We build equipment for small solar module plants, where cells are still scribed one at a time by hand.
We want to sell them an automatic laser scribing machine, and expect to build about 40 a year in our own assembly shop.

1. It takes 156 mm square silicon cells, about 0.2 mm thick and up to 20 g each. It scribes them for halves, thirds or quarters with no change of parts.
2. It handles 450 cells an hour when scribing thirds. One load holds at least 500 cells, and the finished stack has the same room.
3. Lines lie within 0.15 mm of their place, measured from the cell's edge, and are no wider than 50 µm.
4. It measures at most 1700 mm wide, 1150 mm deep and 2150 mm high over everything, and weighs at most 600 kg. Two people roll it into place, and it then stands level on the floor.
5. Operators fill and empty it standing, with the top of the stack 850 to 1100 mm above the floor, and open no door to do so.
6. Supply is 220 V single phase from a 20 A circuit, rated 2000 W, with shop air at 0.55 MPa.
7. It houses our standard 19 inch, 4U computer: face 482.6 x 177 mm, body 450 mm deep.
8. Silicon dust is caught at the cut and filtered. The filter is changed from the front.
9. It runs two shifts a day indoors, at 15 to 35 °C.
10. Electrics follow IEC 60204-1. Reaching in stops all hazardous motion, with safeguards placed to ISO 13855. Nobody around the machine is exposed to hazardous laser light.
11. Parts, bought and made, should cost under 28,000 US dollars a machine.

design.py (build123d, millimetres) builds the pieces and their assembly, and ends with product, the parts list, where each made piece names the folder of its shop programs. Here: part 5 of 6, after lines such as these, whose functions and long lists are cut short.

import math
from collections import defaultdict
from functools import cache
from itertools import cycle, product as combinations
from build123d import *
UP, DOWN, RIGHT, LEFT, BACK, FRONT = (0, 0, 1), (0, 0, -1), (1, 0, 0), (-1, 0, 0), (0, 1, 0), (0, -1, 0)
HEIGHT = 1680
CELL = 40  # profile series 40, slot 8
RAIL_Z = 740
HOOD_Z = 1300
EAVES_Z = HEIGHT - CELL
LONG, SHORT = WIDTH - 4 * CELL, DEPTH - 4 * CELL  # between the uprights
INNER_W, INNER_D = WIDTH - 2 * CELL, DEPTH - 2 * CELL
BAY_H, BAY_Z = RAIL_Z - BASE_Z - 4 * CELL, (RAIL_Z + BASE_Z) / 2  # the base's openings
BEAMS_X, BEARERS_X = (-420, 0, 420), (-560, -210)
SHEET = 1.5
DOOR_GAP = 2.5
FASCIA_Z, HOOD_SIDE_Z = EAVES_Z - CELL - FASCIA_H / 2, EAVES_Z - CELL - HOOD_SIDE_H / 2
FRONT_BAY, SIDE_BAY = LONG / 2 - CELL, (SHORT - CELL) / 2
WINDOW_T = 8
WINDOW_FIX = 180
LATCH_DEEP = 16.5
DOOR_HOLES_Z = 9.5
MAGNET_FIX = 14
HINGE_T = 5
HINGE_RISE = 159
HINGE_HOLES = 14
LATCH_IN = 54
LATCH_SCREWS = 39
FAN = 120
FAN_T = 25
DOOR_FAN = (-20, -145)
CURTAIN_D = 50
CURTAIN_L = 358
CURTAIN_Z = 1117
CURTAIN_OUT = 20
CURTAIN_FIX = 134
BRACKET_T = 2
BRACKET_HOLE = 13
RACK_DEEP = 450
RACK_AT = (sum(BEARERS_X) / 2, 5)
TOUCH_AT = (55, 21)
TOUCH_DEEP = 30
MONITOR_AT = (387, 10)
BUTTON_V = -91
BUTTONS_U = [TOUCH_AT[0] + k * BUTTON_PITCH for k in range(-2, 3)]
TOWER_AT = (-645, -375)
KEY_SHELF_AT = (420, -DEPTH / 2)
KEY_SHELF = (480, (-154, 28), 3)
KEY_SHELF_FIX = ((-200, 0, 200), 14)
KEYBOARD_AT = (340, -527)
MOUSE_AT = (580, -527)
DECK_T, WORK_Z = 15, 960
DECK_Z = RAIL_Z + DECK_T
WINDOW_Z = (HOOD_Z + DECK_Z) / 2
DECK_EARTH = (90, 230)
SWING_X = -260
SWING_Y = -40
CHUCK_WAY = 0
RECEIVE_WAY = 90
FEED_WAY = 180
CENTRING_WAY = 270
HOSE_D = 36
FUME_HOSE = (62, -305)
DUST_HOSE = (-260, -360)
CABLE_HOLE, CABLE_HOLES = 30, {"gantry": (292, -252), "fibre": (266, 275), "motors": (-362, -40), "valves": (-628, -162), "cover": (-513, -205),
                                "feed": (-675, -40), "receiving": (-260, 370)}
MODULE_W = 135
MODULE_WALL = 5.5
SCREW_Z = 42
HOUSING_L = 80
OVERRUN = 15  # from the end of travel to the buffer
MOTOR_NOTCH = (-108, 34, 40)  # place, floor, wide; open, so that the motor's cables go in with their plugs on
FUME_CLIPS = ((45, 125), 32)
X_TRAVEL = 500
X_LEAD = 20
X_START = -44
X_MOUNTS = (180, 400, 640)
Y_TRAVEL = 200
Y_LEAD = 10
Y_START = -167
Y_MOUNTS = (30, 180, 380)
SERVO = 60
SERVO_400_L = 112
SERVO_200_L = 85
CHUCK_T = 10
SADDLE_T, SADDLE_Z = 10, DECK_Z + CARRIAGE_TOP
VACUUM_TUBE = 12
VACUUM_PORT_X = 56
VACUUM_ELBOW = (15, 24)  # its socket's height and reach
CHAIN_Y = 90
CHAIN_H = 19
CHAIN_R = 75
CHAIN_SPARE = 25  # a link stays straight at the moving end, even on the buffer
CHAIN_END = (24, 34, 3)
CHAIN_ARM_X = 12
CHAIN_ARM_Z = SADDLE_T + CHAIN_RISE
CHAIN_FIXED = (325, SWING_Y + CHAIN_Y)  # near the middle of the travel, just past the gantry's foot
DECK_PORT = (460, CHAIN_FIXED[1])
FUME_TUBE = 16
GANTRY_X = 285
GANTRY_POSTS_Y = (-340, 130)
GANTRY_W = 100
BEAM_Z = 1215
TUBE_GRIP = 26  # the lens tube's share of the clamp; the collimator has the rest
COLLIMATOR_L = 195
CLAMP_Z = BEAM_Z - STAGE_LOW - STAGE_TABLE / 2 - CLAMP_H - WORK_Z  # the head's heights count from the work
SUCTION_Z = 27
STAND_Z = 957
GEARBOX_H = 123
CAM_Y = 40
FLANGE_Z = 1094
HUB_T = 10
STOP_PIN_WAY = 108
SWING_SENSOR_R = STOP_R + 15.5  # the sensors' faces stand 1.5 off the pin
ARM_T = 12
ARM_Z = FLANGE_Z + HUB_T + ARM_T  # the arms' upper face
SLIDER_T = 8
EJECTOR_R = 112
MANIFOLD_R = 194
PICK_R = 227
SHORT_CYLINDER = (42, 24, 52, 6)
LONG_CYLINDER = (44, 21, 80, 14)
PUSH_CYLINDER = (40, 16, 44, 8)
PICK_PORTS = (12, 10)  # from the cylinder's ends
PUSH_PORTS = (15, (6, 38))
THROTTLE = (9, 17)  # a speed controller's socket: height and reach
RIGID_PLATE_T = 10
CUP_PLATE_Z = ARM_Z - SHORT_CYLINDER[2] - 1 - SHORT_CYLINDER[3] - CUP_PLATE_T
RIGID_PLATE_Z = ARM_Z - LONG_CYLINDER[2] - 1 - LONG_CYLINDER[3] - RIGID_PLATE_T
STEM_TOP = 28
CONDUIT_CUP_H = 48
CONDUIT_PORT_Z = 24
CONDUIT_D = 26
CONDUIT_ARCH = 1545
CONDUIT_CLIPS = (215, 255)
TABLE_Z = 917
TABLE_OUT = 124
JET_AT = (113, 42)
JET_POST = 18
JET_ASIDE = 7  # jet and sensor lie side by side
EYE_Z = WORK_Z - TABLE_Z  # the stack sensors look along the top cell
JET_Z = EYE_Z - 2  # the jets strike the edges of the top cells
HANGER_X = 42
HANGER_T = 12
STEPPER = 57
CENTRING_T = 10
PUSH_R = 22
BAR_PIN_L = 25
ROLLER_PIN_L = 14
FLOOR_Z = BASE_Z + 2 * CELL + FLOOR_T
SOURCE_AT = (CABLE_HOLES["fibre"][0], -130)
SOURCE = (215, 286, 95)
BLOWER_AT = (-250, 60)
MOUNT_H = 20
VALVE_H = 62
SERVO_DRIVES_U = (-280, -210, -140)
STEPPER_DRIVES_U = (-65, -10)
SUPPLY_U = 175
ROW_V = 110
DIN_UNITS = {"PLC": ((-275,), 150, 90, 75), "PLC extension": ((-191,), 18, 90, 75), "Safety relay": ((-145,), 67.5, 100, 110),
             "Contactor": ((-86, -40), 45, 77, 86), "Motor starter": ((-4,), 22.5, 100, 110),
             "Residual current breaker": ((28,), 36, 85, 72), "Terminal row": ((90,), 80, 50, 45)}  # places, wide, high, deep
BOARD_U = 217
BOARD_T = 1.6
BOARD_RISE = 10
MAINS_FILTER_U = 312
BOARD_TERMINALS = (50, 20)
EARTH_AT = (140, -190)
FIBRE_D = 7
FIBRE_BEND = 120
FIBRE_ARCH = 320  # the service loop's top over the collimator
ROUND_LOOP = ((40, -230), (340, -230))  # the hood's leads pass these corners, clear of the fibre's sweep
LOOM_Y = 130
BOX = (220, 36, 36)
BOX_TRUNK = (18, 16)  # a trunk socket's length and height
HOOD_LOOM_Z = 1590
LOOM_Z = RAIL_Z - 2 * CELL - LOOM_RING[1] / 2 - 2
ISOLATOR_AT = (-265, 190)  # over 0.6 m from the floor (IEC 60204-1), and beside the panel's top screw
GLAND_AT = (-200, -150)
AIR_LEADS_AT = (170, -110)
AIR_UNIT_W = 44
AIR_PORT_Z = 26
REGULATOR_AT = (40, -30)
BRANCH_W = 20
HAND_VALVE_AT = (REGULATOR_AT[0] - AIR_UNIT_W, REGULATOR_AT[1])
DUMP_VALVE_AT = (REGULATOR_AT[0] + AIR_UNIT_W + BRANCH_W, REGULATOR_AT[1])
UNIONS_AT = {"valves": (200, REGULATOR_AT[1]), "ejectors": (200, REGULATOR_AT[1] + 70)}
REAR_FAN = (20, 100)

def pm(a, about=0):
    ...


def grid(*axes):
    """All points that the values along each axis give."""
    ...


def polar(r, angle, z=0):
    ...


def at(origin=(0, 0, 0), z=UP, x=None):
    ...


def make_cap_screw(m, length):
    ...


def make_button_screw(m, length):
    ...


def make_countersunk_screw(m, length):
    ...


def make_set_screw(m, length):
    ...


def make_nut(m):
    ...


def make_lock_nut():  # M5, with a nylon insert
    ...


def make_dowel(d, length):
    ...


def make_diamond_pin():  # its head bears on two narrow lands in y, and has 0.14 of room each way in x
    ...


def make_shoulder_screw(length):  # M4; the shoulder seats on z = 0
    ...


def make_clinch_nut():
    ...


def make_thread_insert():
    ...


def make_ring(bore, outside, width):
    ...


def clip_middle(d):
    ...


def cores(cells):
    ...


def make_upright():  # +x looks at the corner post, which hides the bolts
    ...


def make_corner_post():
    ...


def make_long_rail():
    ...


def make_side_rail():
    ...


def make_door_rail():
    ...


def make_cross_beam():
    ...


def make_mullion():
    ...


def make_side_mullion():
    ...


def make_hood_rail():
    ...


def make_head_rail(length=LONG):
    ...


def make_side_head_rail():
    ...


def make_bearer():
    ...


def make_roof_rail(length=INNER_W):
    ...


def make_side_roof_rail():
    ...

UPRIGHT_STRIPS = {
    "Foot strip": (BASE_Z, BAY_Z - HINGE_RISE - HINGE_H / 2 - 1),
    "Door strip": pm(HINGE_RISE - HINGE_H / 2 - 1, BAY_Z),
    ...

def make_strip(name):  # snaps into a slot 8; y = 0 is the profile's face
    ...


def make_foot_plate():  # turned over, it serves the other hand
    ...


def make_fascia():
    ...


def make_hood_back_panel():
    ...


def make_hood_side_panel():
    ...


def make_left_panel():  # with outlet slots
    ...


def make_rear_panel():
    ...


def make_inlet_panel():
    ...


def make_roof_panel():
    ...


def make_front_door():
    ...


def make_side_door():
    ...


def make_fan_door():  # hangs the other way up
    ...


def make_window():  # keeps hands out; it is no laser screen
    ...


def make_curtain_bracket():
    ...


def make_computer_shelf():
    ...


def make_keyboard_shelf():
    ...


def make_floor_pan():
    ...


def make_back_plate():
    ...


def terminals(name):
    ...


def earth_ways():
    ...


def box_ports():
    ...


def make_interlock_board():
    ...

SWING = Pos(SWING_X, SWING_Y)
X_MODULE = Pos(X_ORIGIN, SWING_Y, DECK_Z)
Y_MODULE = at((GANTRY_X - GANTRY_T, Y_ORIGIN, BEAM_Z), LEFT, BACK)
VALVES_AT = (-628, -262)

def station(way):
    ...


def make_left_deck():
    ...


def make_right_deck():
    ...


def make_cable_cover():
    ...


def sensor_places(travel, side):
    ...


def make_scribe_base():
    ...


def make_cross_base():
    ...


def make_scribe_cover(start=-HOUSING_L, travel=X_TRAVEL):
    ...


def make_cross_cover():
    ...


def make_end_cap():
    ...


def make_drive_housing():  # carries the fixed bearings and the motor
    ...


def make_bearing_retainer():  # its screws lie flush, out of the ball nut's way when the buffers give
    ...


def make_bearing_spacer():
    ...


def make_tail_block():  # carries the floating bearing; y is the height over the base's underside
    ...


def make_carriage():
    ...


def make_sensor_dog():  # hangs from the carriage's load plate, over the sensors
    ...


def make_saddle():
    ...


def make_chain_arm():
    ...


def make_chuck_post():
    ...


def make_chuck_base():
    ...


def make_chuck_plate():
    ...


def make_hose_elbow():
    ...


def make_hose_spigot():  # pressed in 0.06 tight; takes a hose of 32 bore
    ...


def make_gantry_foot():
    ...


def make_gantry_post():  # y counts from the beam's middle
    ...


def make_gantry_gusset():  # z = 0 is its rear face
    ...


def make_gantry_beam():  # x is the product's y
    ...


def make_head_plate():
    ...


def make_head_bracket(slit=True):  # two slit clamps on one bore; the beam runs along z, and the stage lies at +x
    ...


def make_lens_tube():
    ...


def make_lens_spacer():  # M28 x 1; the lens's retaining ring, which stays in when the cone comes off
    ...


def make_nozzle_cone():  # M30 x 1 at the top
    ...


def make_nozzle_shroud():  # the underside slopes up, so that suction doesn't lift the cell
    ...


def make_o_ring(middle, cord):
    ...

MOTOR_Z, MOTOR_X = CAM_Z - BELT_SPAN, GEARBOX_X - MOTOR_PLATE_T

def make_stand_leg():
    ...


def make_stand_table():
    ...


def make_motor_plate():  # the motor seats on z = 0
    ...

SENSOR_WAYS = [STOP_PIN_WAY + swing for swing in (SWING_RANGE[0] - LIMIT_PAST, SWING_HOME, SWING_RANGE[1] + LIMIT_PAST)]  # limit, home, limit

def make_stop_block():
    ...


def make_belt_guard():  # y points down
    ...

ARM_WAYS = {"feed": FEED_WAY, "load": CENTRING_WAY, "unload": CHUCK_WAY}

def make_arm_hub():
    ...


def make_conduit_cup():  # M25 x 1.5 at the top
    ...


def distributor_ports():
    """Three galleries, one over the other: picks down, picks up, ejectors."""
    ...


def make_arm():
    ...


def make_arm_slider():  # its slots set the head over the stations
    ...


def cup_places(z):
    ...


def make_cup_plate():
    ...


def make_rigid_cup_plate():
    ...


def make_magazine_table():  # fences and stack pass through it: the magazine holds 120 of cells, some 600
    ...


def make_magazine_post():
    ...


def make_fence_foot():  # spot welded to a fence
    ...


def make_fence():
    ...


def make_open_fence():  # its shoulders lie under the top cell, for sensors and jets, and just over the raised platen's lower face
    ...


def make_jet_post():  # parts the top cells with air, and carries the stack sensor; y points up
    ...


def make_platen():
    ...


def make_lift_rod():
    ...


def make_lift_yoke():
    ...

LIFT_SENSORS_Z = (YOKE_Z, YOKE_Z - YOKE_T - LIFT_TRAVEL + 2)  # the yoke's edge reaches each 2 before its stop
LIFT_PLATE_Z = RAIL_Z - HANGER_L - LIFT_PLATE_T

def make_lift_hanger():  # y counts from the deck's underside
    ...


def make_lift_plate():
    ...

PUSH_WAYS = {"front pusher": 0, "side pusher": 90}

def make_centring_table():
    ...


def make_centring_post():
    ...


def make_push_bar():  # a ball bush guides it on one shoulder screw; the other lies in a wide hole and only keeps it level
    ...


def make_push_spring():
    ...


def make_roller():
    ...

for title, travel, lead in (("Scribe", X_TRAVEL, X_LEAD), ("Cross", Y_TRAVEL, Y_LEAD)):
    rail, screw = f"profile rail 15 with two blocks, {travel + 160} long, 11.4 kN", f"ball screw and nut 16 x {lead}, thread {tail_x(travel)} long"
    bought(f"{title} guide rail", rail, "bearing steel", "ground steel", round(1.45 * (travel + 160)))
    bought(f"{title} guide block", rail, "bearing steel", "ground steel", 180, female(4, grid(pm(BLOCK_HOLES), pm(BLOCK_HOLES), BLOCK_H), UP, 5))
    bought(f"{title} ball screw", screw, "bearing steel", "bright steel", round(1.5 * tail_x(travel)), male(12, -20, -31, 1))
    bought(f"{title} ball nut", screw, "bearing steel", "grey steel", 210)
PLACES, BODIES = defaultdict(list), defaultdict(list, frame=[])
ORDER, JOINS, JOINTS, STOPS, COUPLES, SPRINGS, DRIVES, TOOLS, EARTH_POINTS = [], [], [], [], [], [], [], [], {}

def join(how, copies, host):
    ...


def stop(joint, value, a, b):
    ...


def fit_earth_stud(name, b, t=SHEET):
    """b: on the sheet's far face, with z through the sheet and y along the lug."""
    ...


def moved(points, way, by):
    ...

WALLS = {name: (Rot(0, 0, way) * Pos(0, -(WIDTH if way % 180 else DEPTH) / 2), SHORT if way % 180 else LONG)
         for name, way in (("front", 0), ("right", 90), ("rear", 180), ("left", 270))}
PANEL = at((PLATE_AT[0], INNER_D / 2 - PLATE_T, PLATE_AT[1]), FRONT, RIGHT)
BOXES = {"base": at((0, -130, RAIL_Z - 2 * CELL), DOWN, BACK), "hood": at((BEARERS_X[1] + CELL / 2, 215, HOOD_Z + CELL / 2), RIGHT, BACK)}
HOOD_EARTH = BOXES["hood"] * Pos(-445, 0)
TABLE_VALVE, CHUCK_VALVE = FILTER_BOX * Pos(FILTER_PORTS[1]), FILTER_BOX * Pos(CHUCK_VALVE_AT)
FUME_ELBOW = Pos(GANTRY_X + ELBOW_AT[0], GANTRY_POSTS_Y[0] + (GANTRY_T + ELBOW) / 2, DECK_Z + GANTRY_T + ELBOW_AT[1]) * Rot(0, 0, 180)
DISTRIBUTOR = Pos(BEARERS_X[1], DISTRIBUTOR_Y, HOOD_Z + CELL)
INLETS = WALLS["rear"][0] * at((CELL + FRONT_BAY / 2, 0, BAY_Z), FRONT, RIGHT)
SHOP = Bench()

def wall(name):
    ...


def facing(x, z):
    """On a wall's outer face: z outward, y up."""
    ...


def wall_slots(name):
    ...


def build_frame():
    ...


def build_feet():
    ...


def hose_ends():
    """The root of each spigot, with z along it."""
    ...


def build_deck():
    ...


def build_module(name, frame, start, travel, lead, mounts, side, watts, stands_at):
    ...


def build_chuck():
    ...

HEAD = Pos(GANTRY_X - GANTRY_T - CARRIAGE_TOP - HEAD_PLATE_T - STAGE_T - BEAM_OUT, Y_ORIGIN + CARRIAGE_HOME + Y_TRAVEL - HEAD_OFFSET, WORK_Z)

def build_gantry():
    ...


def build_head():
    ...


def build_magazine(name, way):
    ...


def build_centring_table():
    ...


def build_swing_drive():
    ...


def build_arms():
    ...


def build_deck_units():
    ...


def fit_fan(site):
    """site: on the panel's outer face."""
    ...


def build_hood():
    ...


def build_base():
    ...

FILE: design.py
def build_door(name, side, piece, hand):
    """hand: 1 if it is hinged at the right, seen from outside."""
    span, latch = WALLS[side][1], f"{name} latch"
    bay = FRONT_BAY if span == LONG else SIDE_BAY
    site = wall(side).on(facing(hand * (span - bay) / 2, BAY_Z))
    pin, lock = hand * bay / 2, hand * (LATCH_IN - bay / 2)
    seat = (lock, BAY_H / 2, -CELL / 2)
    site.slot_nuts(5, [seat], FRONT, RIGHT)
    switch, = site.put("Door switch", at(seat, FRONT, LEFT), FRONT, 20)
    site.fit("Cap screw M5x16", moved([seat], FRONT, 7), FRONT, 30)
    rows = [y for v in pm(HINGE_RISE) for y in pm(HINGE_HOLES, v)]
    site.slot_nuts(5, grid(pin + hand * CELL / 2, rows, 0), UP, BACK)
    b = site.aside(name, name)
    leaf, = b.put(piece, at((0, 0, 0), DOWN, (hand, 0, 0)))
    fit_earth_stud(leaf, b.on(at((pin - hand * DOOR_GAP, 0, -DOOR_HOLES_Z), (-hand, 0, 0), (0, 0, hand))))
    b.put("Door magnet", at((lock, BAY_H / 2 - DOOR_GAP - SHEET, -DOOR_HOLES_Z), FRONT, RIGHT), DOWN)
    b.fit("Button screw M3x8", grid(pm(MAGNET_FIX, lock), BAY_H / 2 - DOOR_GAP, -DOOR_HOLES_Z), BACK)
    for v in pm(HINGE_RISE):
        hinge = b.step(b.add("Hinge frame leaf", at((pin, v, 0), UP, (hand, 0, 0)), body="frame") + b.add("Hinge door leaf", at((pin, v, 0), UP, (-hand, 0, 0))))
    b.fit("Countersunk screw M5x14", grid(pin - hand * CELL / 2, rows, HINGE_T))
    b.fit("Nut M5", grid(pin - hand * CELL / 2, rows, -SHEET), DOWN)
    case, = b.put("Latch case", Pos(lock, 0))
    b.fit("Button screw M3x5", grid(lock, pm(LATCH_SCREWS), -SHEET), DOWN)
    lever, = b.put("Latch lever", Pos(lock, 0), UP, 30, latch)
    if piece == "Fan door":
        fit_fan(b.on(Pos(*DOOR_FAN)))
    site.step([f"@{name}"])
    site.fit("Countersunk screw M5x14", grid(pin + hand * CELL / 2, rows, HINGE_T))
    site.put("Latch tongue", at((lock, 0, -LATCH_DEEP - 3), UP, (hand, 0, 0)), (hand, 0, 0), 30, latch)
    site.then((0, 0, -45))
    site.fit("Button screw M4x10", [(lock, 0, -LATCH_DEEP - 3)], DOWN, 42, latch)
    site.joint(name, "hinge", (pin, 0, HINGE_T), (0, hand, 0), range=[0, 180], after={latch: 90}, holds_by="hand")
    site.joint(latch, "hinge", (lock, 0, 0), (0, 0, hand), on=name, range=[0, 90], holds_by=[lever, case])
    stop(name, 0, leaf, switch)
    stop(name, 180, *hinge)


def build_light_curtains():  # they guard the upper part of each opening, and stop no laser light: only the nozzle shrouds the beam
    for name, s in grid(("front", "left", "rear"), (-1, 1)):
        b, edge = wall(name), s * WALLS[name][1] / 2
        back, rows = edge - s * BRACKET_T, pm(CURTAIN_FIX, CURTAIN_Z)
        b.slot_nuts(5, grid(edge + s * CELL / 2, 0, rows), FRONT, UP)
        b.put("Curtain bracket", [at((back, 0, z), FRONT, (s, 0, 0)) for z in rows], FRONT)
        b.fit("Cap screw M5x12", grid(edge + s * CELL / 2, -BRACKET_T, rows), FRONT)
        bar, lens = b.unit(["Light curtain bar", "Light curtain lens"], at((back, CURTAIN_D / 2 - CURTAIN_OUT, CURTAIN_Z), (0, 0, s), (s, 0, 0)), FRONT)
        join("glue", [lens], bar)  # it comes sealed in, between screwed end caps
        b.fit("Button screw M4x8", grid(edge, -BRACKET_HOLE, rows), (s, 0, 0))


def build_window():
    b, rows = wall("right"), pm(WINDOW_FIX, WINDOW_Z)
    for s in (-1, 1):
        edge, inward = s * SHORT / 2, (-s, 0, 0)
        b.slot_nuts(5, grid(edge, CELL / 2, rows), inward, UP)
        b.put("Curtain bracket", [at((edge, CELL + BRACKET_T, z), inward, FRONT) for z in rows], inward)
        b.fit("Button screw M5x10", grid(edge - s * BRACKET_T, CELL / 2, rows), inward)
    b.put("Window", at((0, CELL, WINDOW_Z), FRONT, RIGHT), FRONT)
    b.fit("Button screw M4x16", grid(pm(SHORT / 2 - BRACKET_HOLE), CELL - WINDOW_T, rows), FRONT)
    b.fit("Nut M4", grid(pm(SHORT / 2 - BRACKET_HOLE), CELL + BRACKET_T, rows), BACK, 120)


def build_strips():
    def snap(b, piece, x, z, along):
        p = Vector(b.point((x, CELL / 2, z)))
        rails = [(f"{kind}-{k}", place) for kind in PROFILES for k, place in enumerate(PLACES[kind], 1)]
        host = min(rails, key=lambda rail: math.hypot(*tuple((rail[1].inverse() * Pos(p)).position)[:2]) + 99 * (abs(rail[1].z_axis.direction.dot(Vector(b.way(along)))) < 0.5))
        join("snap", b.put(piece, at((x, 0, z), along, Vector(FRONT).cross(Vector(along))), FRONT, 50), host[0])

    for name, (_, span) in WALLS.items():
        b = wall(name)
        for z in wall_slots(name):
            snap(b, "Long strip" if span == LONG else "Side strip", 0, z, RIGHT)
        for x in cores(2) * (span == LONG):
            snap(b, "Mullion strip", x, BAY_Z, UP)
        kinds = {"front": "Foot Door Deck Curtain Hood", "right": "Foot Door Window"}.get(name, "Base Curtain Hood")
        for kind, x in grid(kinds.split(), pm((span + CELL) / 2)):
            snap(b, f"{kind} strip", x, sum(UPRIGHT_STRIPS[f"{kind} strip"]) / 2, UP)


PROFILES = ("Upright", "Long rail", "Side rail", "Door rail", "Mullion", "Hood rail", "Head rail", "Side head rail")


def lay_out():
    build_frame()
    build_feet()
    build_base()
    build_deck()
    build_module("scribe", X_MODULE, X_START, X_TRAVEL, X_LEAD, X_MOUNTS, 1, 400, 0)
    build_gantry()
    build_module("cross", Y_MODULE, Y_START, Y_TRAVEL, Y_LEAD, Y_MOUNTS, -1, 200, Y_TRAVEL)
    build_head()
    build_chuck()
    build_swing_drive()
    build_magazine("feed", FEED_WAY)
    build_magazine("receiving", RECEIVE_WAY)
    build_centring_table()
    build_deck_units()
    build_arms()
    build_hood()
    build_strips()
    build_light_curtains()
    build_window()
    b, top = SHOP.on(Pos(*KEY_SHELF_AT, DECK_Z)), DECK_Z + KEY_SHELF[2]
    shelf, = b.put("Keyboard shelf")
    b.fit("Button screw M4x12", grid(*KEY_SHELF_FIX, KEY_SHELF[2]))
    join("rests", SHOP.put("Keyboard", Pos(*KEYBOARD_AT, top)) + SHOP.put("Mouse", Pos(*MOUSE_AT, top) * Rot(0, 0, -90)), shelf)
    lay_cables()


def copies(piece, shape):
    return [place * shape for place in PLACES[piece]]


# ---------------------------------------------------------------- cables, air tubes and hoses

CABLES = []
FASCIA = WALLS["front"][0] * facing(0, FASCIA_Z)
SIGNAL = "#55585c plastic"
AIR = "#e8e8e4 plastic"
HOSE = "#77797c plastic"
EARTH = "#9fc12a plastic"
DUCT_LANES = cycle(grid((-11, -4, 4, 11), (14, 24, 34, 44)))
LOOM_LANES = cycle(grid([LOOM_Y + k for k in range(-40, 41, 8)], [LOOM_Z + k for k in range(-15, 16, 7)]))
HOLE_LANES = {name: cycle([polar(8.5, a) for a in range(0, 360, 45)] + [(0, 0, 0)]) for name in CABLE_HOLES}
EARTH_WAYS = iter(moved(earth_ways(), (*EARTH_AT, 0), 1))
BOX_PORTS = {name: iter(box_ports()) for name in BOXES}
SAFETY_PLUGS = ("front curtain", "left curtain", "rear curtain", "left door", "right door", "fan door", "side door", "emergency stop",
                "supply", "reset", "contactor 1", "contactor 2", "board coils", "board feedback", "torque off", "dump valve")


def spot(frame, *p):
    return tuple((frame * Pos(*p)).position)


def cable(d, way, finish="black rubber", body="frame"):
    """Lays a cable along a way of corners, each rounded. A body's name in the way takes the corners after it."""
    corners, through = [], []
    for item in way:
        if isinstance(item, str):
            body = item
        elif not corners or (Vector(item) - corners[-1][1]).length > 1:
            corners.append((body, Vector(item)))
    legs = [b[1] - a[1] for a, b in zip(corners, corners[1:])]
    shares = [leg.length * (0.95 if k in (0, len(legs) - 1) else 0.48) for k, leg in enumerate(legs)]

    def mark(on, p, leg):
        through.append([on, [round(v, 1) for v in p], [round(v, 3) for v in leg.normalized()]])

    mark(*corners[0], legs[0])
    for k, (on, p) in enumerate(corners[1:-1]):
        reach = min(max(4 * d * math.tan(math.radians(legs[k].get_angle(legs[k + 1])) / 2), d), *shares[k:k + 2])
        mark(on, p - legs[k].normalized() * reach, legs[k])
        mark(on, p + legs[k + 1].normalized() * reach, legs[k + 1])
    mark(*corners[-1], legs[-1])
    CABLES.append({"d": d, "finish": finish, "through": through})


def steps(start, *moves):
    """Corners from a start; each move sets x, y or z anew."""
    way = [tuple(start)]
    for move in moves:
        way.append(tuple(move.get(axis, v) for axis, v in zip("xyz", way[-1])))
    return way


def pole(name, k, row=1, copy=0):
    places, _, h, deep = DIN_UNITS[name]
    return places[copy] + terminals(name)[k], row * h * 3 / 8 - ROW_V, deep - 18


def safety_plug(name):
    """The safety relay's plugs, of four terminals each."""
    k = SAFETY_PLUGS.index(name)
    return pole("Safety relay", k % 8, 1 if k < 8 else -1)


def board_pole(side, v):
    return BOARD_U + side * BOARD_TERMINALS[0], v * BOARD_TERMINALS[1] - ROW_V, BOARD_RISE + BOARD_T


def in_duct(d, a, b, finish="black rubber"):
    v, deep = next(DUCT_LANES)
    ends = [steps(p, {"z": max(p[2] + 40, 100)}, {"y": v}, {"z": deep}) for p in (a, b)]
    near = abs(a[0] - b[0]) < 8 * d
    cable(d, [spot(PANEL, *p) for p in ends[0][:4 - 2 * near] + ends[1][:4 - 2 * near][::-1]], finish)


def by_loom(terminal, x):
    """From a terminal on the back plate up to the loom, and along it to x."""
    y, z = next(LOOM_LANES)
    way = steps(spot(PANEL, *terminal), {"y": y}, {"z": z}, {"x": x})
    return way if abs(way[0][0] - x) > 60 else way[:2] + way[3:]


def deck_hole(name):
    return tuple(a + b for a, b in zip(CABLE_HOLES[name], next(HOLE_LANES[name])))


def from_box(name, out):
    u, v, top = next(BOX_PORTS[name])
    return [spot(BOXES[name], u, v, top), spot(BOXES[name], u, v, top + out)]


def from_trunk(name, end, out):
    return [spot(BOXES[name], end * (BOX[0] / 2 + BOX_TRUNK[0] + u), 0, BOX_TRUNK[1]) for u in (0, out)]


def up_the_post(lane):
    """From the gantry's deck hole up the front post's rear edge."""
    (x, y), post = deck_hole("gantry"), (GANTRY_X + 2 + lane * 0.7, GANTRY_POSTS_Y[0] + GANTRY_W / 2 + 5)
    return [(x, y, DECK_Z + 12), (*post, DECK_Z + 45), (*post, BEAM_Z - 115 - lane)]


def wire_switchgear():
    gland, switch = spot(INLETS, *GLAND_AT, 40), spot(INLETS, *ISOLATOR_AT, -50)
    cable(10, steps(gland, {"y": 340}, {"x": switch[0], "z": switch[2] - 15}, {"y": switch[1]}))
    way = by_loom(pole("Residual current breaker", 0), switch[0])
    cable(10, way[:-1] + steps(way[-1], {"y": 330, "z": switch[2] + 5}, {"y": switch[1]}))
    in_duct(5, pole("Residual current breaker", 2, -1), (MAINS_FILTER_U, -ROW_V - 30, 42))
    in_duct(5, (MAINS_FILTER_U + 12, 30 - ROW_V, 42), pole("Terminal row", 7))
    in_duct(5, pole("Terminal row", 6), pole("Contactor", 3))
    in_duct(5, pole("Contactor", 1, -1), pole("Contactor", 3, 1, 1))
    in_duct(5, pole("Terminal row", 1), pole("Motor starter", 0))
    in_duct(4, pole("PLC extension", 0), pole("Motor starter", 1), SIGNAL)
    in_duct(5, pole("Terminal row", 5), (SUPPLY_U + 96, ROW_V + 30, 16))
    in_duct(5, (SUPPLY_U + 103, ROW_V - 30, 16), board_pole(-1, 1))
    in_duct(5, (SUPPLY_U + 96, ROW_V - 15, 16), pole("Terminal row", 4))
    in_duct(4, pole("Terminal row", 3), pole("PLC", 1))
    in_duct(4, pole("Terminal row", 2), safety_plug("supply"))
    in_duct(4, pole("PLC extension", 0), safety_plug("reset"), SIGNAL)  # with the relay's status
    for k in range(2):  # coil and mirror contact
        in_duct(4, safety_plug(f"contactor {k + 1}"), pole("Contactor", 0, 1, k))
    in_duct(4, safety_plug("board coils"), board_pole(-1, 0))
    in_duct(4, safety_plug("board feedback"), board_pole(-1, -1), SIGNAL)
    in_duct(4, board_pole(1, 1), pole("PLC", 14, -1))
    in_duct(4, pole("Terminal row", 7, -1), next(EARTH_WAYS), EARTH)
    for k, u in enumerate(SERVO_DRIVES_U):
        in_duct(5, pole("Contactor", k + 1, -1, 1), (u - 12, ROW_V - 55, 147))
        in_duct(4, pole("PLC", 2 + k), (u + 10, ROW_V - 50, 141), SIGNAL)
        in_duct(4, safety_plug("torque off"), (u + 10, ROW_V + 58, 141), SIGNAL)
    for k, u in enumerate(STEPPER_DRIVES_U):
        in_duct(4, board_pole(1, 1), (u, ROW_V - 36, 86))
        in_duct(4, pole("PLC", 5 + k), (u + 3, ROW_V + 16, 86), SIGNAL)
    in_duct(4, pole("Terminal row", 0), pole("PLC extension", 1))
    for u in SERVO_DRIVES_U:  # enable and alarm
        in_duct(4, pole("PLC extension", 0), (u + 10, ROW_V - 50, 141), SIGNAL)
    source, blower = (*SOURCE_AT, FLOOR_Z + SOURCE[2]), (*BLOWER_AT, FLOOR_Z + MOUNT_H + 205)
    for d, terminal, (x, y, z) in ((7, pole("Contactor", 0, -1, 1), source), (4, board_pole(1, -1), moved([source], RIGHT, 30)[0]),
                                   (5, pole("PLC", 12, -1), moved([source], RIGHT, 60)[0]), (7, pole("Motor starter", 0, -1), blower)):
        way = by_loom(terminal, x)
        cable(d, way[:-1] + steps(way[-1], {"y": y}, {"z": z}))


def wire_motors():
    def drive_socket(axis, socket):
        u = SERVO_DRIVES_U[axis]
        return (u + 10, ROW_V, 141) if socket == "encoder" else (u - 12, ROW_V - 10, 147)

    def from_drive(axis, socket, hole):
        x, y = deck_hole(hole)
        way = by_loom(drive_socket(axis, socket), x)
        return way + [(x, y, way[-1][2])], x, y

    for socket, (back, lane) in {"encoder": (12, 0), "power": (40, 9)}.items():
        way, x, y = from_drive(0, socket, "motors")
        plug = spot(X_MODULE, back - HOUSING_L - SERVO_400_L, SERVO / 2 + 8, SCREW_Z)
        cable(6, way + steps(plug, {"y": plug[1] + 26 + lane}, {"x": x}, {"y": y})[::-1])
        way, x, y = from_drive(1, socket, "motors")
        plug = spot(SWING, MOTOR_X + back - SERVO_400_L, CAM_Y - SERVO / 2 - 8, MOTOR_Z)
        cable(6, way + steps(plug, {"y": plug[1] - 52 - lane}, {"x": x}, {"y": y})[::-1])
        x, notch, riser = back - HOUSING_L - SERVO_200_L, MOTOR_NOTCH[0], up_the_post(lane)
        if socket == "encoder":
            inside = steps((x, SERVO / 2 + 8, SCREW_Z), {"y": MODULE_W / 2 - MODULE_WALL - 5}, {"x": notch})
        else:
            inside = steps((x + 9, SERVO / 2 + 4, SCREW_Z), {"x": notch + 13})
        inside += steps(inside[-1], {"y": BEAM_Z - riser[-1][2]})
        way = by_loom(drive_socket(2, socket), riser[0][0])
        cable(6, way + [(*riser[0][:2], way[-1][2])] + riser + [spot(Y_MODULE, *p) for p in inside[::-1]])
    for u, bearing in zip(STEPPER_DRIVES_U, (FEED_WAY, RECEIVE_WAY)):
        plug, out = (spot(station(bearing), STEPPER / 2 + r, 0, LIFT_PLATE_Z - 47) for r in (6, 90))
        way = by_loom((u, ROW_V - 18, 86), out[0] - 80 * (bearing == RECEIVE_WAY))
        cable(6, way[:-1] + steps(way[-1], {"y": out[1]}, {"z": out[2]}) + [out, plug])


def wire_base_sensors():
    def lead(*way):
        start, (x, y, _) = from_box("base", 48), way[0]
        round_the_lift = [(x, y - 130, start[1][2])] * (x < CABLE_HOLES["feed"][0] + 10)
        cable(4, start + round_the_lift + [(x, y, start[1][2]), *way], SIGNAL)

    def direct(d, terminal, *way):
        start = by_loom(terminal, way[0][0])
        cable(d, start + [(*way[0][:2], start[-1][2]), *way], SIGNAL)

    for end in (-1, 1):
        socket, out = from_trunk("base", end, 36)
        way = by_loom(pole("PLC", 8, end), -90 + 20 * end)
        cable(8, way + [(way[-1][0], *out[1:]), out, socket], SIGNAL)
    for p in sensor_places(X_TRAVEL, 1):
        x, y = deck_hole("fibre")
        tail = spot(X_MODULE, p[0], p[1] + 4, p[2] - 16)
        lead(*steps(tail, {"z": DECK_Z + 14}, {"x": DECK_PORT[0] + 25}, {"y": y}, {"x": x})[::-1])
    for way in SENSOR_WAYS:
        x, y = deck_hole("motors")
        tail, out = (spot(SWING, *polar(SWING_SENSOR_R + r, way, STAND_Z + GEARBOX_H + 4)) for r in (16, 50))
        lead(*steps(out, {"z": DECK_Z + 30}, *[{"x": x}] * (way < STOP_PIN_WAY), {"x": x, "y": y})[::-1], tail)
    for bearing, hole in ((FEED_WAY, "feed"), (RECEIVE_WAY, "receiving")):
        site = station(bearing)
        for z in LIFT_SENSORS_Z:
            way = steps((HANGER_X + HANGER_T / 2 + 14, 0, z), {"x": 85}, {"y": 85 if hole == "feed" else -85})
            lead(*[spot(site, *p) for p in way[::-1]])
        for v in pm(JET_AT[1], JET_ASIDE):
            x, y = deck_hole(hole)
            way = steps((JET_AT[0] + JET_POST / 2 + 14, v, TABLE_Z + EYE_Z), {"x": TABLE_OUT + 34}, {"z": TABLE_Z - 40})
            lead((x, y, DECK_Z + 30), *[spot(site, *p) for p in way[::-1]])
    x, y = deck_hole("valves")
    direct(6, pole("PLC", 10, -1), *steps((VALVES_AT[0], VALVES_AT[1] + 39, DECK_Z + 73), {"x": x, "y": y})[::-1])
    for way in PUSH_WAYS.values():  # reed switches
        (x, y), switch = deck_hole("cover"), spot(station(CENTRING_WAY) * Rot(0, 0, way), PUSH_R + 22, 14, WORK_Z - CENTRING_T - PUSH_CYLINDER[1])
        lead(*steps((x, y, DECK_Z + 28), {"x": x + 20, "y": -305}, {"x": -400}, {"x": -340, "y": -415, "z": 860}, {"x": switch[0]}, {"y": switch[1], "z": 900}), switch)
    for name, (side, hand) in zip(("left", "right", "fan", "side"), grid(("front", "right"), (-1, 1))):
        mullion = CELL if side == "front" else CELL / 2
        far, near, switch = (spot(WALLS[side][0], hand * (mullion + LATCH_IN), y, RAIL_Z - 2 * CELL - 6) for y in (120, 60, CELL / 2 + 14))
        way = by_loom(safety_plug(f"{name} door"), far[0])
        cable(4, way + [(*far[:2], way[-1][2])] * (abs(far[1] - LOOM_Y) > 100) + [near, switch], SIGNAL)
    for valve in (spot(TABLE_VALVE, 0, 56, VALVE_H - 6), spot(CHUCK_VALVE, -40, 0, VALVE_H - 18)):
        direct(4, pole("PLC extension", 0, -1), valve)

    def through_gland(start, aside):
        way = steps(start, {"z": 85}, {"x": AIR_LEADS_AT[0] + aside, "y": AIR_LEADS_AT[1]}, {"z": -110})
        return [spot(INLETS, *p) for p in way[::-1]]

    lead(*through_gland((REGULATOR_AT[0] + (AIR_UNIT_W + BRANCH_W) / 2, REGULATOR_AT[1], 46), 2.3))  # pressure switch
    direct(4, safety_plug("dump valve"), *through_gland((DUMP_VALVE_AT[0], DUMP_VALVE_AT[1] - 42, AIR_PORT_Z + 15), -2.3))
    fan = spot(INLETS, REAR_FAN[0] + 45, REAR_FAN[1] + 50, -SHEET - FAN_T)
    way = by_loom(pole("Terminal row", 4, -1), fan[0] + 60)
    cable(4, way[:-1] + steps(way[-1], {"y": 320, "z": fan[2]}, {"x": fan[0], "y": 380}, {"y": fan[1]}), SIGNAL)
    door = WALLS["right"][0] * facing((SIDE_BAY - SHORT) / 2, BAY_Z)
    hinge, fan = 25 - SIDE_BAY / 2, (DOOR_FAN[0] - FAN / 2, DOOR_FAN[1] + 40, -20)
    lead(spot(door, hinge, 60, -70), "fan door", *[spot(door, *p) for p in steps(fan, {"x": hinge}, {"y": fan[1] + 30})[::-1]])


def hood_lead(d, *way, by=()):
    start = from_box("hood", 40)
    level = HOOD_LOOM_Z + len(CABLES) % 6 * 8
    cable(d, start + [(*p[:2], level) for p in (start[1], *by, way[0])] + list(way), SIGNAL)


def wire_hood():
    lanes = enumerate(grid([INNER_W / 2 - 6 - 9 * k for k in range(4)], (INNER_D / 2 - 23, INNER_D / 2 - 34)))

    def riser(d, terminal, end, finish=SIGNAL):
        """Up the rear right corner post."""
        k, (x, y) = next(lanes)
        way = by_loom(terminal, x)
        behind_loop = [{"x": ROUND_LOOP[0][0]}] * (end[0][0] < ROUND_LOOP[0][0])
        cable(d, way[:-1] + steps(way[-1], {"y": y}, {"z": HOOD_LOOM_Z + 27 - 9 * k}, *behind_loop, dict(zip("xy", end[0]))) + end, finish)

    def behind_fascia(u, v, deep):
        return [spot(FASCIA, u, v, -deep - out) for out in (50, 0)]

    power, data, video = (behind_fascia(RACK_AT[0] + u, RACK_AT[1] - 40, RACK_DEEP) for u in (-170, 20, 60))
    riser(6, pole("PLC extension", 1, -1), [(*TOWER_AT, HEIGHT + 25)])
    riser(7, pole("Terminal row", 5, -1), power, "black rubber")
    riser(6, pole("PLC", 10), data)
    riser(6, pole("PLC", 11), behind_fascia(*TOUCH_AT, TOUCH_DEEP))
    riser(5, safety_plug("emergency stop"), behind_fascia(BUTTONS_U[-1], BUTTON_V, 34))
    for end in (-1, 1):
        riser(8, pole("PLC", 9, end), from_trunk("hood", end, 36)[::-1])
    riser(4, next(EARTH_WAYS), [spot(HOOD_EARTH, earth_ways()[-1][0], 0, z) for z in (60, 8)], EARTH)
    screen = spot(FASCIA, MONITOR_AT[0] + 40, MONITOR_AT[1], -36)
    cable(6, [video[1], *steps(video[0], {"x": ROUND_LOOP[0][0]}, {"y": ROUND_LOOP[0][1], "z": screen[2]}, {"x": screen[0]}), screen])
    hood_lead(4, *behind_fascia(*MONITOR_AT, 36))
    for u in BUTTONS_U[:-1]:
        hood_lead(4, *behind_fascia(u, BUTTON_V, 34))
    for x, y, z in sensor_places(Y_TRAVEL, -1):
        hood_lead(4, spot(Y_MODULE, x, y - 4, z - 36), spot(Y_MODULE, x, y - 4, z - 16), by=ROUND_LOOP)
    for side, by in (("right", ROUND_LOOP), ("left", ())):
        hood_lead(4, *[spot(WALLS[side][0], 45, y, HOOD_SIDE_Z + 50) for y in (70, SHEET + FAN_T)], by=by)


def wire_light_curtains():
    for side, s in grid(("front", "left", "rear"), (-1, 1)):
        frame, span = WALLS[side]
        down = [spot(frame, *p) for p in steps((s * (span / 2 - 14), 8, CURTAIN_Z - CURTAIN_L / 2), {"z": DECK_Z + 110}, {"y": CELL + 10, "z": DECK_Z + 65},
                                               {"x": s * (span / 2 + 8), "z": DECK_Z + 25})]
        way = by_loom(safety_plug(f"{side} curtain") if s > 0 else pole("Terminal row", 6, -1), down[-1][0])  # a receiver's outputs, or a sender's supply
        cable(5, way + [(*down[-1][:2], way[-1][2])] + down[::-1])


def wire_earths():
    """A wire of its own to each door, panel and plate. The hood's bar earths the frame, where its slot nuts bite."""
    hood_ways = iter(earth_ways())
    for name, lug in EARTH_POINTS.items():
        end, tail = spot(lug.frame, 0, 8, 0), spot(lug.frame, 0, 45, 4)
        x, y = (max(-a, min(a, v)) for v, a in zip(tail, (INNER_W / 2 - 60, INNER_D / 2 - 80)))
        if end[2] > HOOD_Z:
            u, _, z = next(hood_ways)
            by = [dict(zip("xy", ROUND_LOOP[1]))] * (x > HEAD.position.X and y > HEAD.position.Y)
            way = steps(spot(HOOD_EARTH, u, 0, z), {"x": BEARERS_X[1] + 70}, {"z": EAVES_Z - 25}, *by, {"x": x, "y": y}, {"z": min(tail[2] + 30, HEIGHT - 20)})
        elif name == "Gantry beam-1":  # in a black sleeve, beside the cross motor's cables
            riser, tail = up_the_post(17), spot(lug.frame, 0, 20, 14)
            way = by_loom(next(EARTH_WAYS), riser[0][0])
            way += [(*riser[0][:2], way[-1][2]), *riser]
        elif name == "Rear panel-1":  # over the back plate's top edge
            way = by_loom(next(EARTH_WAYS), x)
            way += steps(way[-1], {"y": y, "z": RAIL_Z - 2 * CELL - 7}, {"y": tail[1]})
        else:
            way = by_loom(next(EARTH_WAYS), x)
            way += steps(way[-1], {"y": y}, *[{"z": tail[2] + 40}] * (tail[2] < LOOM_Z)) * (abs(x) > DECK_EARTH[0])
        cable(4, way + [lug.body, tail, end], "black rubber" if name == "Gantry beam-1" else EARTH)


def pipe_conduit():
    """It arches up into the hood. The arms' fifteen lines run loose and unbroken through its 0.8 m, and twist over all of it."""
    cup, (_, aside, rise) = spot(SWING, 0, 0, FLANGE_Z + HUB_T + CONDUIT_CUP_H + 6), clip_middle(CONDUIT_D)
    mouth = (BEARERS_X[1] + aside, CONDUIT_CLIPS[1] + 15, HOOD_Z + CELL + rise)
    arch = steps((SWING_X + 120, SWING_Y, HOOD_Z + 20), {"x": SWING_X + 145, "y": SWING_Y + 20, "z": CONDUIT_ARCH}, {"x": mouth[0], "y": CONDUIT_CLIPS[0] - 100}, {"z": mouth[2]})
    cable(CONDUIT_D, ["swing", cup, moved([cup], UP, 13)[0], "frame", moved([cup], UP, 52)[0], *arch, mouth])
    for u, v, z in distributor_ports():
        start = (mouth[0] + (u - aside) / 2, mouth[1], mouth[2] + (z - 20) / 2)
        cable(6 if z > 30 else 4, [start, moved([start], BACK, 20)[0], spot(DISTRIBUTOR, u, v - 20, z), spot(DISTRIBUTOR, u, v + 8, z)])
    for k in range(6):  # ejectors and reed switches
        start = (mouth[0] + 3 * k - 7.5, mouth[1], mouth[2] + 8)
        hood_lead(3, moved([start], BACK, 16)[0], start)


def pipe_arms():
    for name, way in ARM_WAYS.items():
        arm, pick, rigid = SWING * Rot(0, 0, way) * Pos(0, 0, ARM_Z), f"{name} pick", name == "load"
        size, port = LONG_CYLINDER if rigid else SHORT_CYLINDER, CONDUIT_PORT_Z - ARM_T
        s, side = -1 if rigid else 1, size[0 if rigid else 1] / 2

        def tube(d, *way):
            cable(d, [p if isinstance(p, str) else spot(arm, *p) for p in way], body="swing")

        tube(6, (10, -3 * s, port), (EJECTOR_R - 22, -3 * s, port))
        tube(3, (10, 0, port + 5), (50, 0, port + 5), (70, 0, 28), (EJECTOR_R - 22, 0, 28))
        tube(6, (EJECTOR_R + 22, 0, SLIDER_T + 15), (MANIFOLD_R - 14, 0, SLIDER_T + 15))
        for z, drop in ((port + 2, PICK_PORTS[0]), (port - 3, size[2] - PICK_PORTS[1])):  # down, up
            y = s * (side + THROTTLE[0])
            tube(4, (10, 3 * s, z), (34, 3 * s, z), (80, 27 * s, z), (135, 27 * s, z), (175, 27 * s, -drop), (198, y, -drop), (PICK_R - THROTTLE[1] + 8, y, -drop))
        y, drop = s * (side + 18), size[2] / 2  # reed switches
        tube(3, (10, 0, port), (34, 0, port), (80, 23 * s, port), (160, 23 * s, port), (190, y, port), (PICK_R, y, -drop), (PICK_R, s * side, -drop))
        for (x, y, _), (v, z) in zip(cup_places(0), [(v, z) for z in (8, 17) for v in pm(5)]):
            top = (RIGID_PLATE_Z + RIGID_PLATE_T + 12 if rigid else CUP_PLATE_Z + STEM_TOP) - ARM_Z
            start = (MANIFOLD_R + 13, v, SLIDER_T + z)
            loop = [(PICK_R + 22, v + 36, z + 4), (PICK_R + 10, v + 36, top + 40), pick, (x, y, top + 34)] if rigid else [(x - 26, y / 2, z + 30), pick, (x, y, z + 8)]
            tube(4, start, moved([start], RIGHT, 8)[0], *loop, (x, y, top))

def pipe_air():
    ports = iter(grid([VALVES_AT[0] + u for u in (14, 5, -5, -14)], VALVES_AT[1] + 39.5, pm(6, DECK_Z + 42)))

    def from_valves(d, *way):
        x, y = deck_hole("valves")
        start = steps(next(ports), {"x": x, "y": y}, {"z": low}, {"x": 20 - INNER_W / 2})
        cable(d, start + list(way), AIR)

    def outside(d, *way):
        cable(d, [spot(INLETS, *p) for p in steps(*way)], AIR)

    def to_distributor(k):
        """Up the rear left corner post."""
        x, y, port = 8 + 9 * k - INNER_W / 2, INNER_D / 2 - 8, spot(DISTRIBUTOR, -40, 0, distributor_ports()[k][2])
        return [(x, y, low), (x, y, port[2] + 20), moved([port], LEFT, 60)[0], port]

    low, v = RAIL_Z - 110, REGULATOR_AT[1]
    outside(10, (HAND_VALVE_AT[0] - AIR_UNIT_W / 2, v, AIR_PORT_Z), {"x": HAND_VALVE_AT[0] - 80}, {"y": v - 120})  # from the shop's main
    outside(8, (DUMP_VALVE_AT[0] + AIR_UNIT_W / 2, v, AIR_PORT_Z), {"x": UNIONS_AT["valves"][0] - 22})
    outside(8, (REGULATOR_AT[0] + (AIR_UNIT_W + BRANCH_W) / 2, v + 18, AIR_PORT_Z), {"y": UNIONS_AT["ejectors"][1]}, {"x": UNIONS_AT["ejectors"][0] - 22})
    from_valves(8, *steps(spot(INLETS, *UNIONS_AT["valves"], -24), {"y": 330}, {"x": 20 - INNER_W / 2}, {"z": low})[::-1])
    for k in range(2):  # picks down, picks up
        from_valves(6, *to_distributor(k))
    riser = to_distributor(2)
    cable(8, steps(spot(INLETS, *UNIONS_AT["ejectors"], -24), {"y": 380}, dict(zip("xy", riser[0]))) + riser[1:], AIR)
    for v in pm(JET_AT[1], -JET_ASIDE):
        x, y = deck_hole("feed")
        way = steps((JET_AT[0] + JET_POST / 2 + THROTTLE[0], v, TABLE_Z + JET_Z - THROTTLE[1] + 8), {"z": TABLE_Z - 40})
        from_valves(4, (20 - INNER_W / 2, y - 50, low), (x, y, low), (x, y, DECK_Z + 30), *[spot(station(FEED_WAY), *p) for p in way[::-1]])
    for k, (way, r) in enumerate(grid(tuple(PUSH_WAYS.values()), PUSH_PORTS[1])):
        z = WORK_Z - CENTRING_T - PUSH_CYLINDER[1] - THROTTLE[0]
        port, out = (spot(station(CENTRING_WAY) * Rot(0, 0, way), PUSH_R + r, -PUSH_PORTS[0] - THROTTLE[1] - y, z) for y in (-8, 17))
        start = (VALVES_AT[0] + 23, VALVES_AT[1] - 14 - 7 * k, DECK_Z + 16)
        cable(4, steps(start, {"x": -400}, {"x": -350, "y": -340 - 7 * k, "z": 885}, *[{"x": -300, "y": -372}] * (way > 0), {"x": out[0], "y": out[1], "z": 875}) + [out, port], AIR)


def pipe_hoses():  # corrugated hose, which bends to 1.4 diameters; none of it moves
    elbow, inlet, table, table_valve, outlet, blower, blower_outlet, exhaust = (spot(end, 0, 0, 4) for end in hose_ends().values())
    x, y = FUME_HOSE
    cable(HOSE_D, steps(inlet, {"z": 560}, {"y": y, "z": 680}, {"z": DECK_Z + 30}, {"x": x - 12, "z": elbow[2] + 35}, {"x": x + 110, "y": elbow[1], "z": elbow[2]}) + [elbow], HOSE)
    cable(HOSE_D, steps(table_valve, {"z": 570}, {"y": DUST_HOSE[1], "z": 680}, {"z": DECK_Z + 30}, {"y": table[1], "z": table[2] - 60}) + [table], HOSE)
    cable(HOSE_D, [outlet, blower], HOSE)
    cable(HOSE_D, steps(blower_outlet, {"y": blower_outlet[1] - 130}, {"x": exhaust[0]}) + [exhaust], HOSE)


def pipe_chuck():
    """A tube from the valve through the deck, and on through an energy chain, which rolls along the deck behind the scribe module."""
    high, reach = VACUUM_ELBOW[0], VACUUM_ELBOW[1] - 10
    valve, chuck = spot(CHUCK_VALVE, 0, 0, VALVE_H - 11), spot(station(CHUCK_WAY), VACUUM_PORT_X + reach, 0, WORK_Z - 2 * CHUCK_T - high)
    fixed, moving = (*CHAIN_FIXED, DECK_Z + CHAIN_H / 2), spot(station(CHUCK_WAY), CHAIN_ARM_X, CHAIN_Y, SADDLE_Z + CHAIN_ARM_Z - CHAIN_H / 2)
    cable(VACUUM_TUBE, steps((DECK_PORT[0], DECK_PORT[1] - reach, RAIL_Z - high), {"y": valve[1]}, {"z": valve[2] + 65}, {"x": valve[0]}) + [valve], AIR)
    cable(VACUUM_TUBE, steps((DECK_PORT[0] - reach, DECK_PORT[1], DECK_Z + high), {"x": DECK_PORT[0] - 30}) + [moved([fixed], RIGHT, 18)[0], fixed], AIR)
    lower, upper = moved([fixed, moving], LEFT, CHAIN_END[0] / 2)
    bight = upper[0] - OVERRUN - CHAIN_SPARE - CHAIN_R
    cable(CHAIN_H, [lower, (bight, *lower[1:]), "scribe", (bight, *upper[1:]), upper], "black plastic")
    cable(VACUUM_TUBE, steps(moving, {"x": chuck[0] + 62}, {"y": chuck[1], "z": chuck[2]}) + [chuck], AIR, "scribe")


def pipe_head():
    """Fibre and fume tube are clipped to the gantry, and reach the head in free loops."""
    (_, y), top = CABLE_HOLES["fibre"], spot(HEAD, 0, 0, CLAMP_Z + TUBE_GRIP + COLLIMATOR_L)
    outlet, arch = (SOURCE_AT[0], SOURCE_AT[1] + SOURCE[1] / 2 + 25, FLOOR_Z + 60), top[2] + FIBRE_ARCH
    cable(FIBRE_BEND / 4, steps(outlet, {"y": y}, {"z": arch}) + ["focus", (*top[:2], arch), top], "#d8b020 plastic")
    CABLES[-1]["d"] = FIBRE_D  # armoured fibre, laid with its least radius
    _, aside, rise = clip_middle(FUME_TUBE)
    first, last = (spot(Y_MODULE, x, MODULE_W / 2 + rise, FUME_CLIPS[1] - aside) for x in FUME_CLIPS[0])
    nozzle = spot(HEAD, 0, 28, SUCTION_Z)
    bight = nozzle[1] + 80
    upper = steps(last, {"y": last[1] + 25}, {"x": nozzle[0] + 42, "y": bight - 100, "z": last[2] - 20}, {"y": bight})
    cable(FUME_TUBE, [spot(FUME_ELBOW, 0, 0, z) for z in (7, 80)] + [moved([first], FRONT, 60)[0], *upper, "focus", (nozzle[0], bight, nozzle[2]), nozzle], HOSE)


def lay_cables():
    wire_switchgear()
    wire_motors()
    wire_base_sensors()
    wire_hood()
    wire_light_curtains()
    wire_earths()
    pipe_conduit()
    pipe_arms()
    pipe_air()
    pipe_hoses()
    pipe_chuck()
    pipe_head()


if __name__ == "__main__":
    lay_out()
    assembly = Compound(children=[
        *copies("Upright", make_upright()),  # Upright
        *copies("Corner post", make_corner_post()),  # Corner post
        *copies("Long rail", make_long_rail()),  # Long rail
        *copies("Side rail", make_side_rail()),  # Side rail
        *copies("Door rail", make_door_rail()),  # Door rail
        *copies("Cross beam", make_cross_beam()),  # Cross beam
        *copies("Mullion", make_mullion()),  # Mullion
        *copies("Side mullion", make_side_mullion()),  # Side mullion
        *copies("Hood rail", make_hood_rail()),  # Hood rail
        *copies("Head rail", make_head_rail()),  # Head rail
        *copies("Side head rail", make_side_head_rail()),  # Side head rail
        *copies("Bearer", make_bearer()),  # Bearer
        *copies("Roof rail", make_roof_rail()),  # Roof rail
        *copies("Side roof rail", make_side_roof_rail()),  # Side roof rail
        *copies("Scribe base", make_scribe_base()),  # Scribe base
        *copies("Cross base", make_cross_base()),  # Cross base
        *copies("Scribe cover", make_scribe_cover()),  # Scribe cover
        *copies("Cross cover", make_cross_cover()),  # Cross cover
        *copies("Long strip", make_strip("Long strip")),  # Long strip
        *copies("Side strip", make_strip("Side strip")),  # Side strip
        *copies("Mullion strip", make_strip("Mullion strip")),  # Mullion strip
        *copies("Foot strip", make_strip("Foot strip")),  # Foot strip
        *copies("Door strip", make_strip("Door strip")),  # Door strip
        *copies("Deck strip", make_strip("Deck strip")),  # Deck strip
        *copies("Curtain strip", make_strip("Curtain strip")),  # Curtain strip
        *copies("Hood strip", make_strip("Hood strip")),  # Hood strip
        *copies("Base strip", make_strip("Base strip")),  # Base strip
        *copies("Window strip", make_strip("Window strip")),  # Window strip
        *copies("Fascia", make_fascia()),  # Fascia
        *copies("Hood back panel", make_hood_back_panel()),  # Hood back panel
        *copies("Hood side panel", make_hood_side_panel()),  # Hood side panel
        *copies("Left panel", make_left_panel()),  # Left panel
        *copies("Rear panel", make_rear_panel()),  # Rear panel
        *copies("Inlet panel", make_inlet_panel()),  # Inlet panel
        *copies("Roof panel", make_roof_panel()),  # Roof panel
        *copies("Front door", make_front_door()),  # Front door
        *copies("Side door", make_side_door()),  # Side door
        *copies("Fan door", make_fan_door()),  # Fan door
        *copies("Cable cover", make_cable_cover()),  # Cable cover
        *copies("Keyboard shelf", make_keyboard_shelf()),  # Keyboard shelf
        *copies("Floor pan", make_floor_pan()),  # Floor pan
        *copies("Back plate", make_back_plate()),  # Back plate
        *copies("Computer shelf", make_computer_shelf()),  # Computer shelf
        *copies("Curtain bracket", make_curtain_bracket()),  # Curtain bracket
        *copies("Fence", make_fence()),  # Fence
        *copies("Open fence", make_open_fence()),  # Open fence
        *copies("Fence foot", make_fence_foot()),  # Fence foot
        *copies("Chain arm", make_chain_arm()),  # Chain arm
        *copies("Belt guard", make_belt_guard()),  # Belt guard
        *copies("Push spring", make_push_spring()),  # Push spring
        *copies("Window", make_window()),  # Window
        *copies("Foot plate", make_foot_plate()),  # Foot plate
        *copies("Gantry foot", make_gantry_foot()),  # Gantry foot
        *copies("Gantry post", make_gantry_post()),  # Gantry post
        *copies("Gantry gusset", make_gantry_gusset()),  # Gantry gusset
        *copies("Left deck", make_left_deck()),  # Left deck
        *copies("Right deck", make_right_deck()),  # Right deck
        *copies("Sensor dog", make_sensor_dog()),  # Sensor dog
        *copies("Stop block", make_stop_block()),  # Stop block
        *copies("Gantry beam", make_gantry_beam()),  # Gantry beam
        *copies("Carriage", make_carriage()),  # Carriage
        *copies("Tail block", make_tail_block()),  # Tail block
        *copies("Bearing retainer", make_bearing_retainer()),  # Bearing retainer
        *copies("Saddle", make_saddle()),  # Saddle
        *copies("Chuck post", make_chuck_post()),  # Chuck post
        *copies("Chuck base", make_chuck_base()),  # Chuck base
        *copies("Chuck plate", make_chuck_plate()),  # Chuck plate
        *copies("Hose elbow", make_hose_elbow()),  # Hose elbow
        *copies("Hose spigot", make_hose_spigot()),  # Hose spigot
        *copies("Head plate", make_head_plate()),  # Head plate
        *copies("Head bracket", make_head_bracket()),  # Head bracket
        *copies("Stand leg", make_stand_leg()),  # Stand leg
        *copies("Stand table", make_stand_table()),  # Stand table
        *copies("Motor plate", make_motor_plate()),  # Motor plate
        *copies("Arm hub", make_arm_hub()),  # Arm hub
        *copies("Conduit cup", make_conduit_cup()),  # Conduit cup
        *copies("Arm", make_arm()),  # Arm
        *copies("Arm slider", make_arm_slider()),  # Arm slider
        *copies("Cup plate", make_cup_plate()),  # Cup plate
        *copies("Rigid cup plate", make_rigid_cup_plate()),  # Rigid cup plate
        *copies("Magazine table", make_magazine_table()),  # Magazine table
        *copies("Magazine post", make_magazine_post()),  # Magazine post
        *copies("Jet post", make_jet_post()),  # Jet post
        *copies("Platen", make_platen()),  # Platen
        *copies("Lift yoke", make_lift_yoke()),  # Lift yoke
        *copies("Lift hanger", make_lift_hanger()),  # Lift hanger
        *copies("Lift plate", make_lift_plate()),  # Lift plate
        *copies("Centring table", make_centring_table()),  # Centring table
        *copies("Centring post", make_centring_post()),  # Centring post
        *copies("End cap", make_end_cap()),  # End cap
        *copies("Drive housing", make_drive_housing()),  # Drive housing
        *copies("Lens spacer", make_lens_spacer()),  # Lens spacer
        *copies("Nozzle shroud", make_nozzle_shroud()),  # Nozzle shroud
        *copies("Lens tube", make_lens_tube()),  # Lens tube
        *copies("Nozzle cone", make_nozzle_cone()),  # Nozzle cone
        *copies("Bearing spacer", make_bearing_spacer()),  # Bearing spacer
        *copies("Lift rod", make_lift_rod()),  # Lift rod
        *copies("Roller", make_roller()),  # Roller
        *copies("Push bar", make_push_bar()),  # Push bar
        *copies("Interlock board", make_interlock_board()),  # Interlock board
        *copies("Cap screw M3x12", make_cap_screw(3, 12)),  # Cap screw M3x12
        *copies("Cap screw M3x14", make_cap_screw(3, 14)),  # Cap screw M3x14
        *copies("Cap screw M3x22", make_cap_screw(3, 22)),  # Cap screw M3x22
        *copies("Cap screw M4x12", make_cap_screw(4, 12)),  # Cap screw M4x12
        *copies("Cap screw M4x14", make_cap_screw(4, 14)),  # Cap screw M4x14
        *copies("Cap screw M4x16", make_cap_screw(4, 16)),  # Cap screw M4x16
        *copies("Cap screw M4x20", make_cap_screw(4, 20)),  # Cap screw M4x20
        *copies("Cap screw M4x50", make_cap_screw(4, 50)),  # Cap screw M4x50
        *copies("Cap screw M5x12", make_cap_screw(5, 12)),  # Cap screw M5x12
        *copies("Cap screw M5x16", make_cap_screw(5, 16)),  # Cap screw M5x16
        *copies("Cap screw M5x20", make_cap_screw(5, 20)),  # Cap screw M5x20
        *copies("Cap screw M5x30", make_cap_screw(5, 30)),  # Cap screw M5x30
        *copies("Cap screw M6x12", make_cap_screw(6, 12)),  # Cap screw M6x12
        *copies("Cap screw M6x14", make_cap_screw(6, 14)),  # Cap screw M6x14
        *copies("Cap screw M6x16", make_cap_screw(6, 16)),  # Cap screw M6x16
        *copies("Cap screw M6x20", make_cap_screw(6, 20)),  # Cap screw M6x20
        *copies("Cap screw M6x25", make_cap_screw(6, 25)),  # Cap screw M6x25
        *copies("Cap screw M6x30", make_cap_screw(6, 30)),  # Cap screw M6x30
        *copies("Cap screw M6x35", make_cap_screw(6, 35)),  # Cap screw M6x35
        *copies("Cap screw M8x25", make_cap_screw(8, 25)),  # Cap screw M8x25
        *copies("Cap screw M8x30", make_cap_screw(8, 30)),  # Cap screw M8x30
        *copies("Cap screw M8x45", make_cap_screw(8, 45)),  # Cap screw M8x45
        *copies("Cap screw M10x20", make_cap_screw(10, 20)),  # Cap screw M10x20
        *copies("Button screw M3x5", make_button_screw(3, 5)),  # Button screw M3x5
        *copies("Button screw M3x6", make_button_screw(3, 6)),  # Button screw M3x6
        *copies("Button screw M3x8", make_button_screw(3, 8)),  # Button screw M3x8
        *copies("Button screw M4x6", make_button_screw(4, 6)),  # Button screw M4x6
        *copies("Button screw M4x8", make_button_screw(4, 8)),  # Button screw M4x8
        *copies("Button screw M4x10", make_button_screw(4, 10)),  # Button screw M4x10
        *copies("Button screw M4x12", make_button_screw(4, 12)),  # Button screw M4x12
        *copies("Button screw M4x16", make_button_screw(4, 16)),  # Button screw M4x16
        *copies("Button screw M5x8", make_button_screw(5, 8)),  # Button screw M5x8
        *copies("Button screw M5x10", make_button_screw(5, 10)),  # Button screw M5x10
        *copies("Button screw M5x12", make_button_screw(5, 12)),  # Button screw M5x12
        *copies("Button screw M6x12", make_button_screw(6, 12)),  # Button screw M6x12
        *copies("Button screw M6x16", make_button_screw(6, 16)),  # Button screw M6x16
        *copies("Countersunk screw M4x14", make_countersunk_screw(4, 14)),  # Countersunk screw M4x14
        *copies("Countersunk screw M5x14", make_countersunk_screw(5, 14)),  # Countersunk screw M5x14
        *copies("Countersunk screw M6x25", make_countersunk_screw(6, 25)),  # Countersunk screw M6x25
        *copies("Set screw M4x8", make_set_screw(4, 8)),  # Set screw M4x8
        *copies("Nut M4", make_nut(4)),  # Nut M4
        *copies("Nut M5", make_nut(5)),  # Nut M5
        *copies("Nut M6", make_nut(6)),  # Nut M6
        *copies("Dowel 5x16", make_dowel(5, 16)),  # Dowel 5x16
        *copies("Dowel 5x20", make_dowel(5, 20)),  # Dowel 5x20
        *copies("Dowel 6x12", make_dowel(6, 12)),  # Dowel 6x12
        *copies("Dowel 8x20", make_dowel(8, 20)),  # Dowel 8x20
        *copies("Dowel 8x28", make_dowel(8, 28)),  # Dowel 8x28
        *copies("Diamond pin", make_diamond_pin()),  # Diamond pin
        *copies("Thin nut M16", make_nut(16)),  # Thin nut M16
        *copies("Lock nut M12x1", make_nut(12)),  # Lock nut M12x1
        *copies("Nozzle O-ring", make_o_ring(28.8, 1.5)),  # Nozzle O-ring
        *copies("Optics O-ring", make_o_ring(23, 2)),  # Optics O-ring
        *copies("Floating bearing inner ring", make_ring(10, 15.1, 8)),  # Floating bearing inner ring
        *copies("Floating bearing outer ring", make_ring(15.2, 26, 8)),  # Floating bearing outer ring
        *copies("Lock nut M5", make_lock_nut()),  # Lock nut M5
        *copies("Washer M5", make_ring(5.3, 10, 1)),  # Washer M5
        *copies("Clinch nut", make_clinch_nut()),  # Clinch nut
        *copies("Thread insert", make_thread_insert()),  # Thread insert
        *copies("Roller screw, thread lock", make_shoulder_screw(ROLLER_PIN_L)),  # Roller screw, thread lock
        *copies("Guide screw, thread lock", make_shoulder_screw(BAR_PIN_L)),  # Guide screw, thread lock
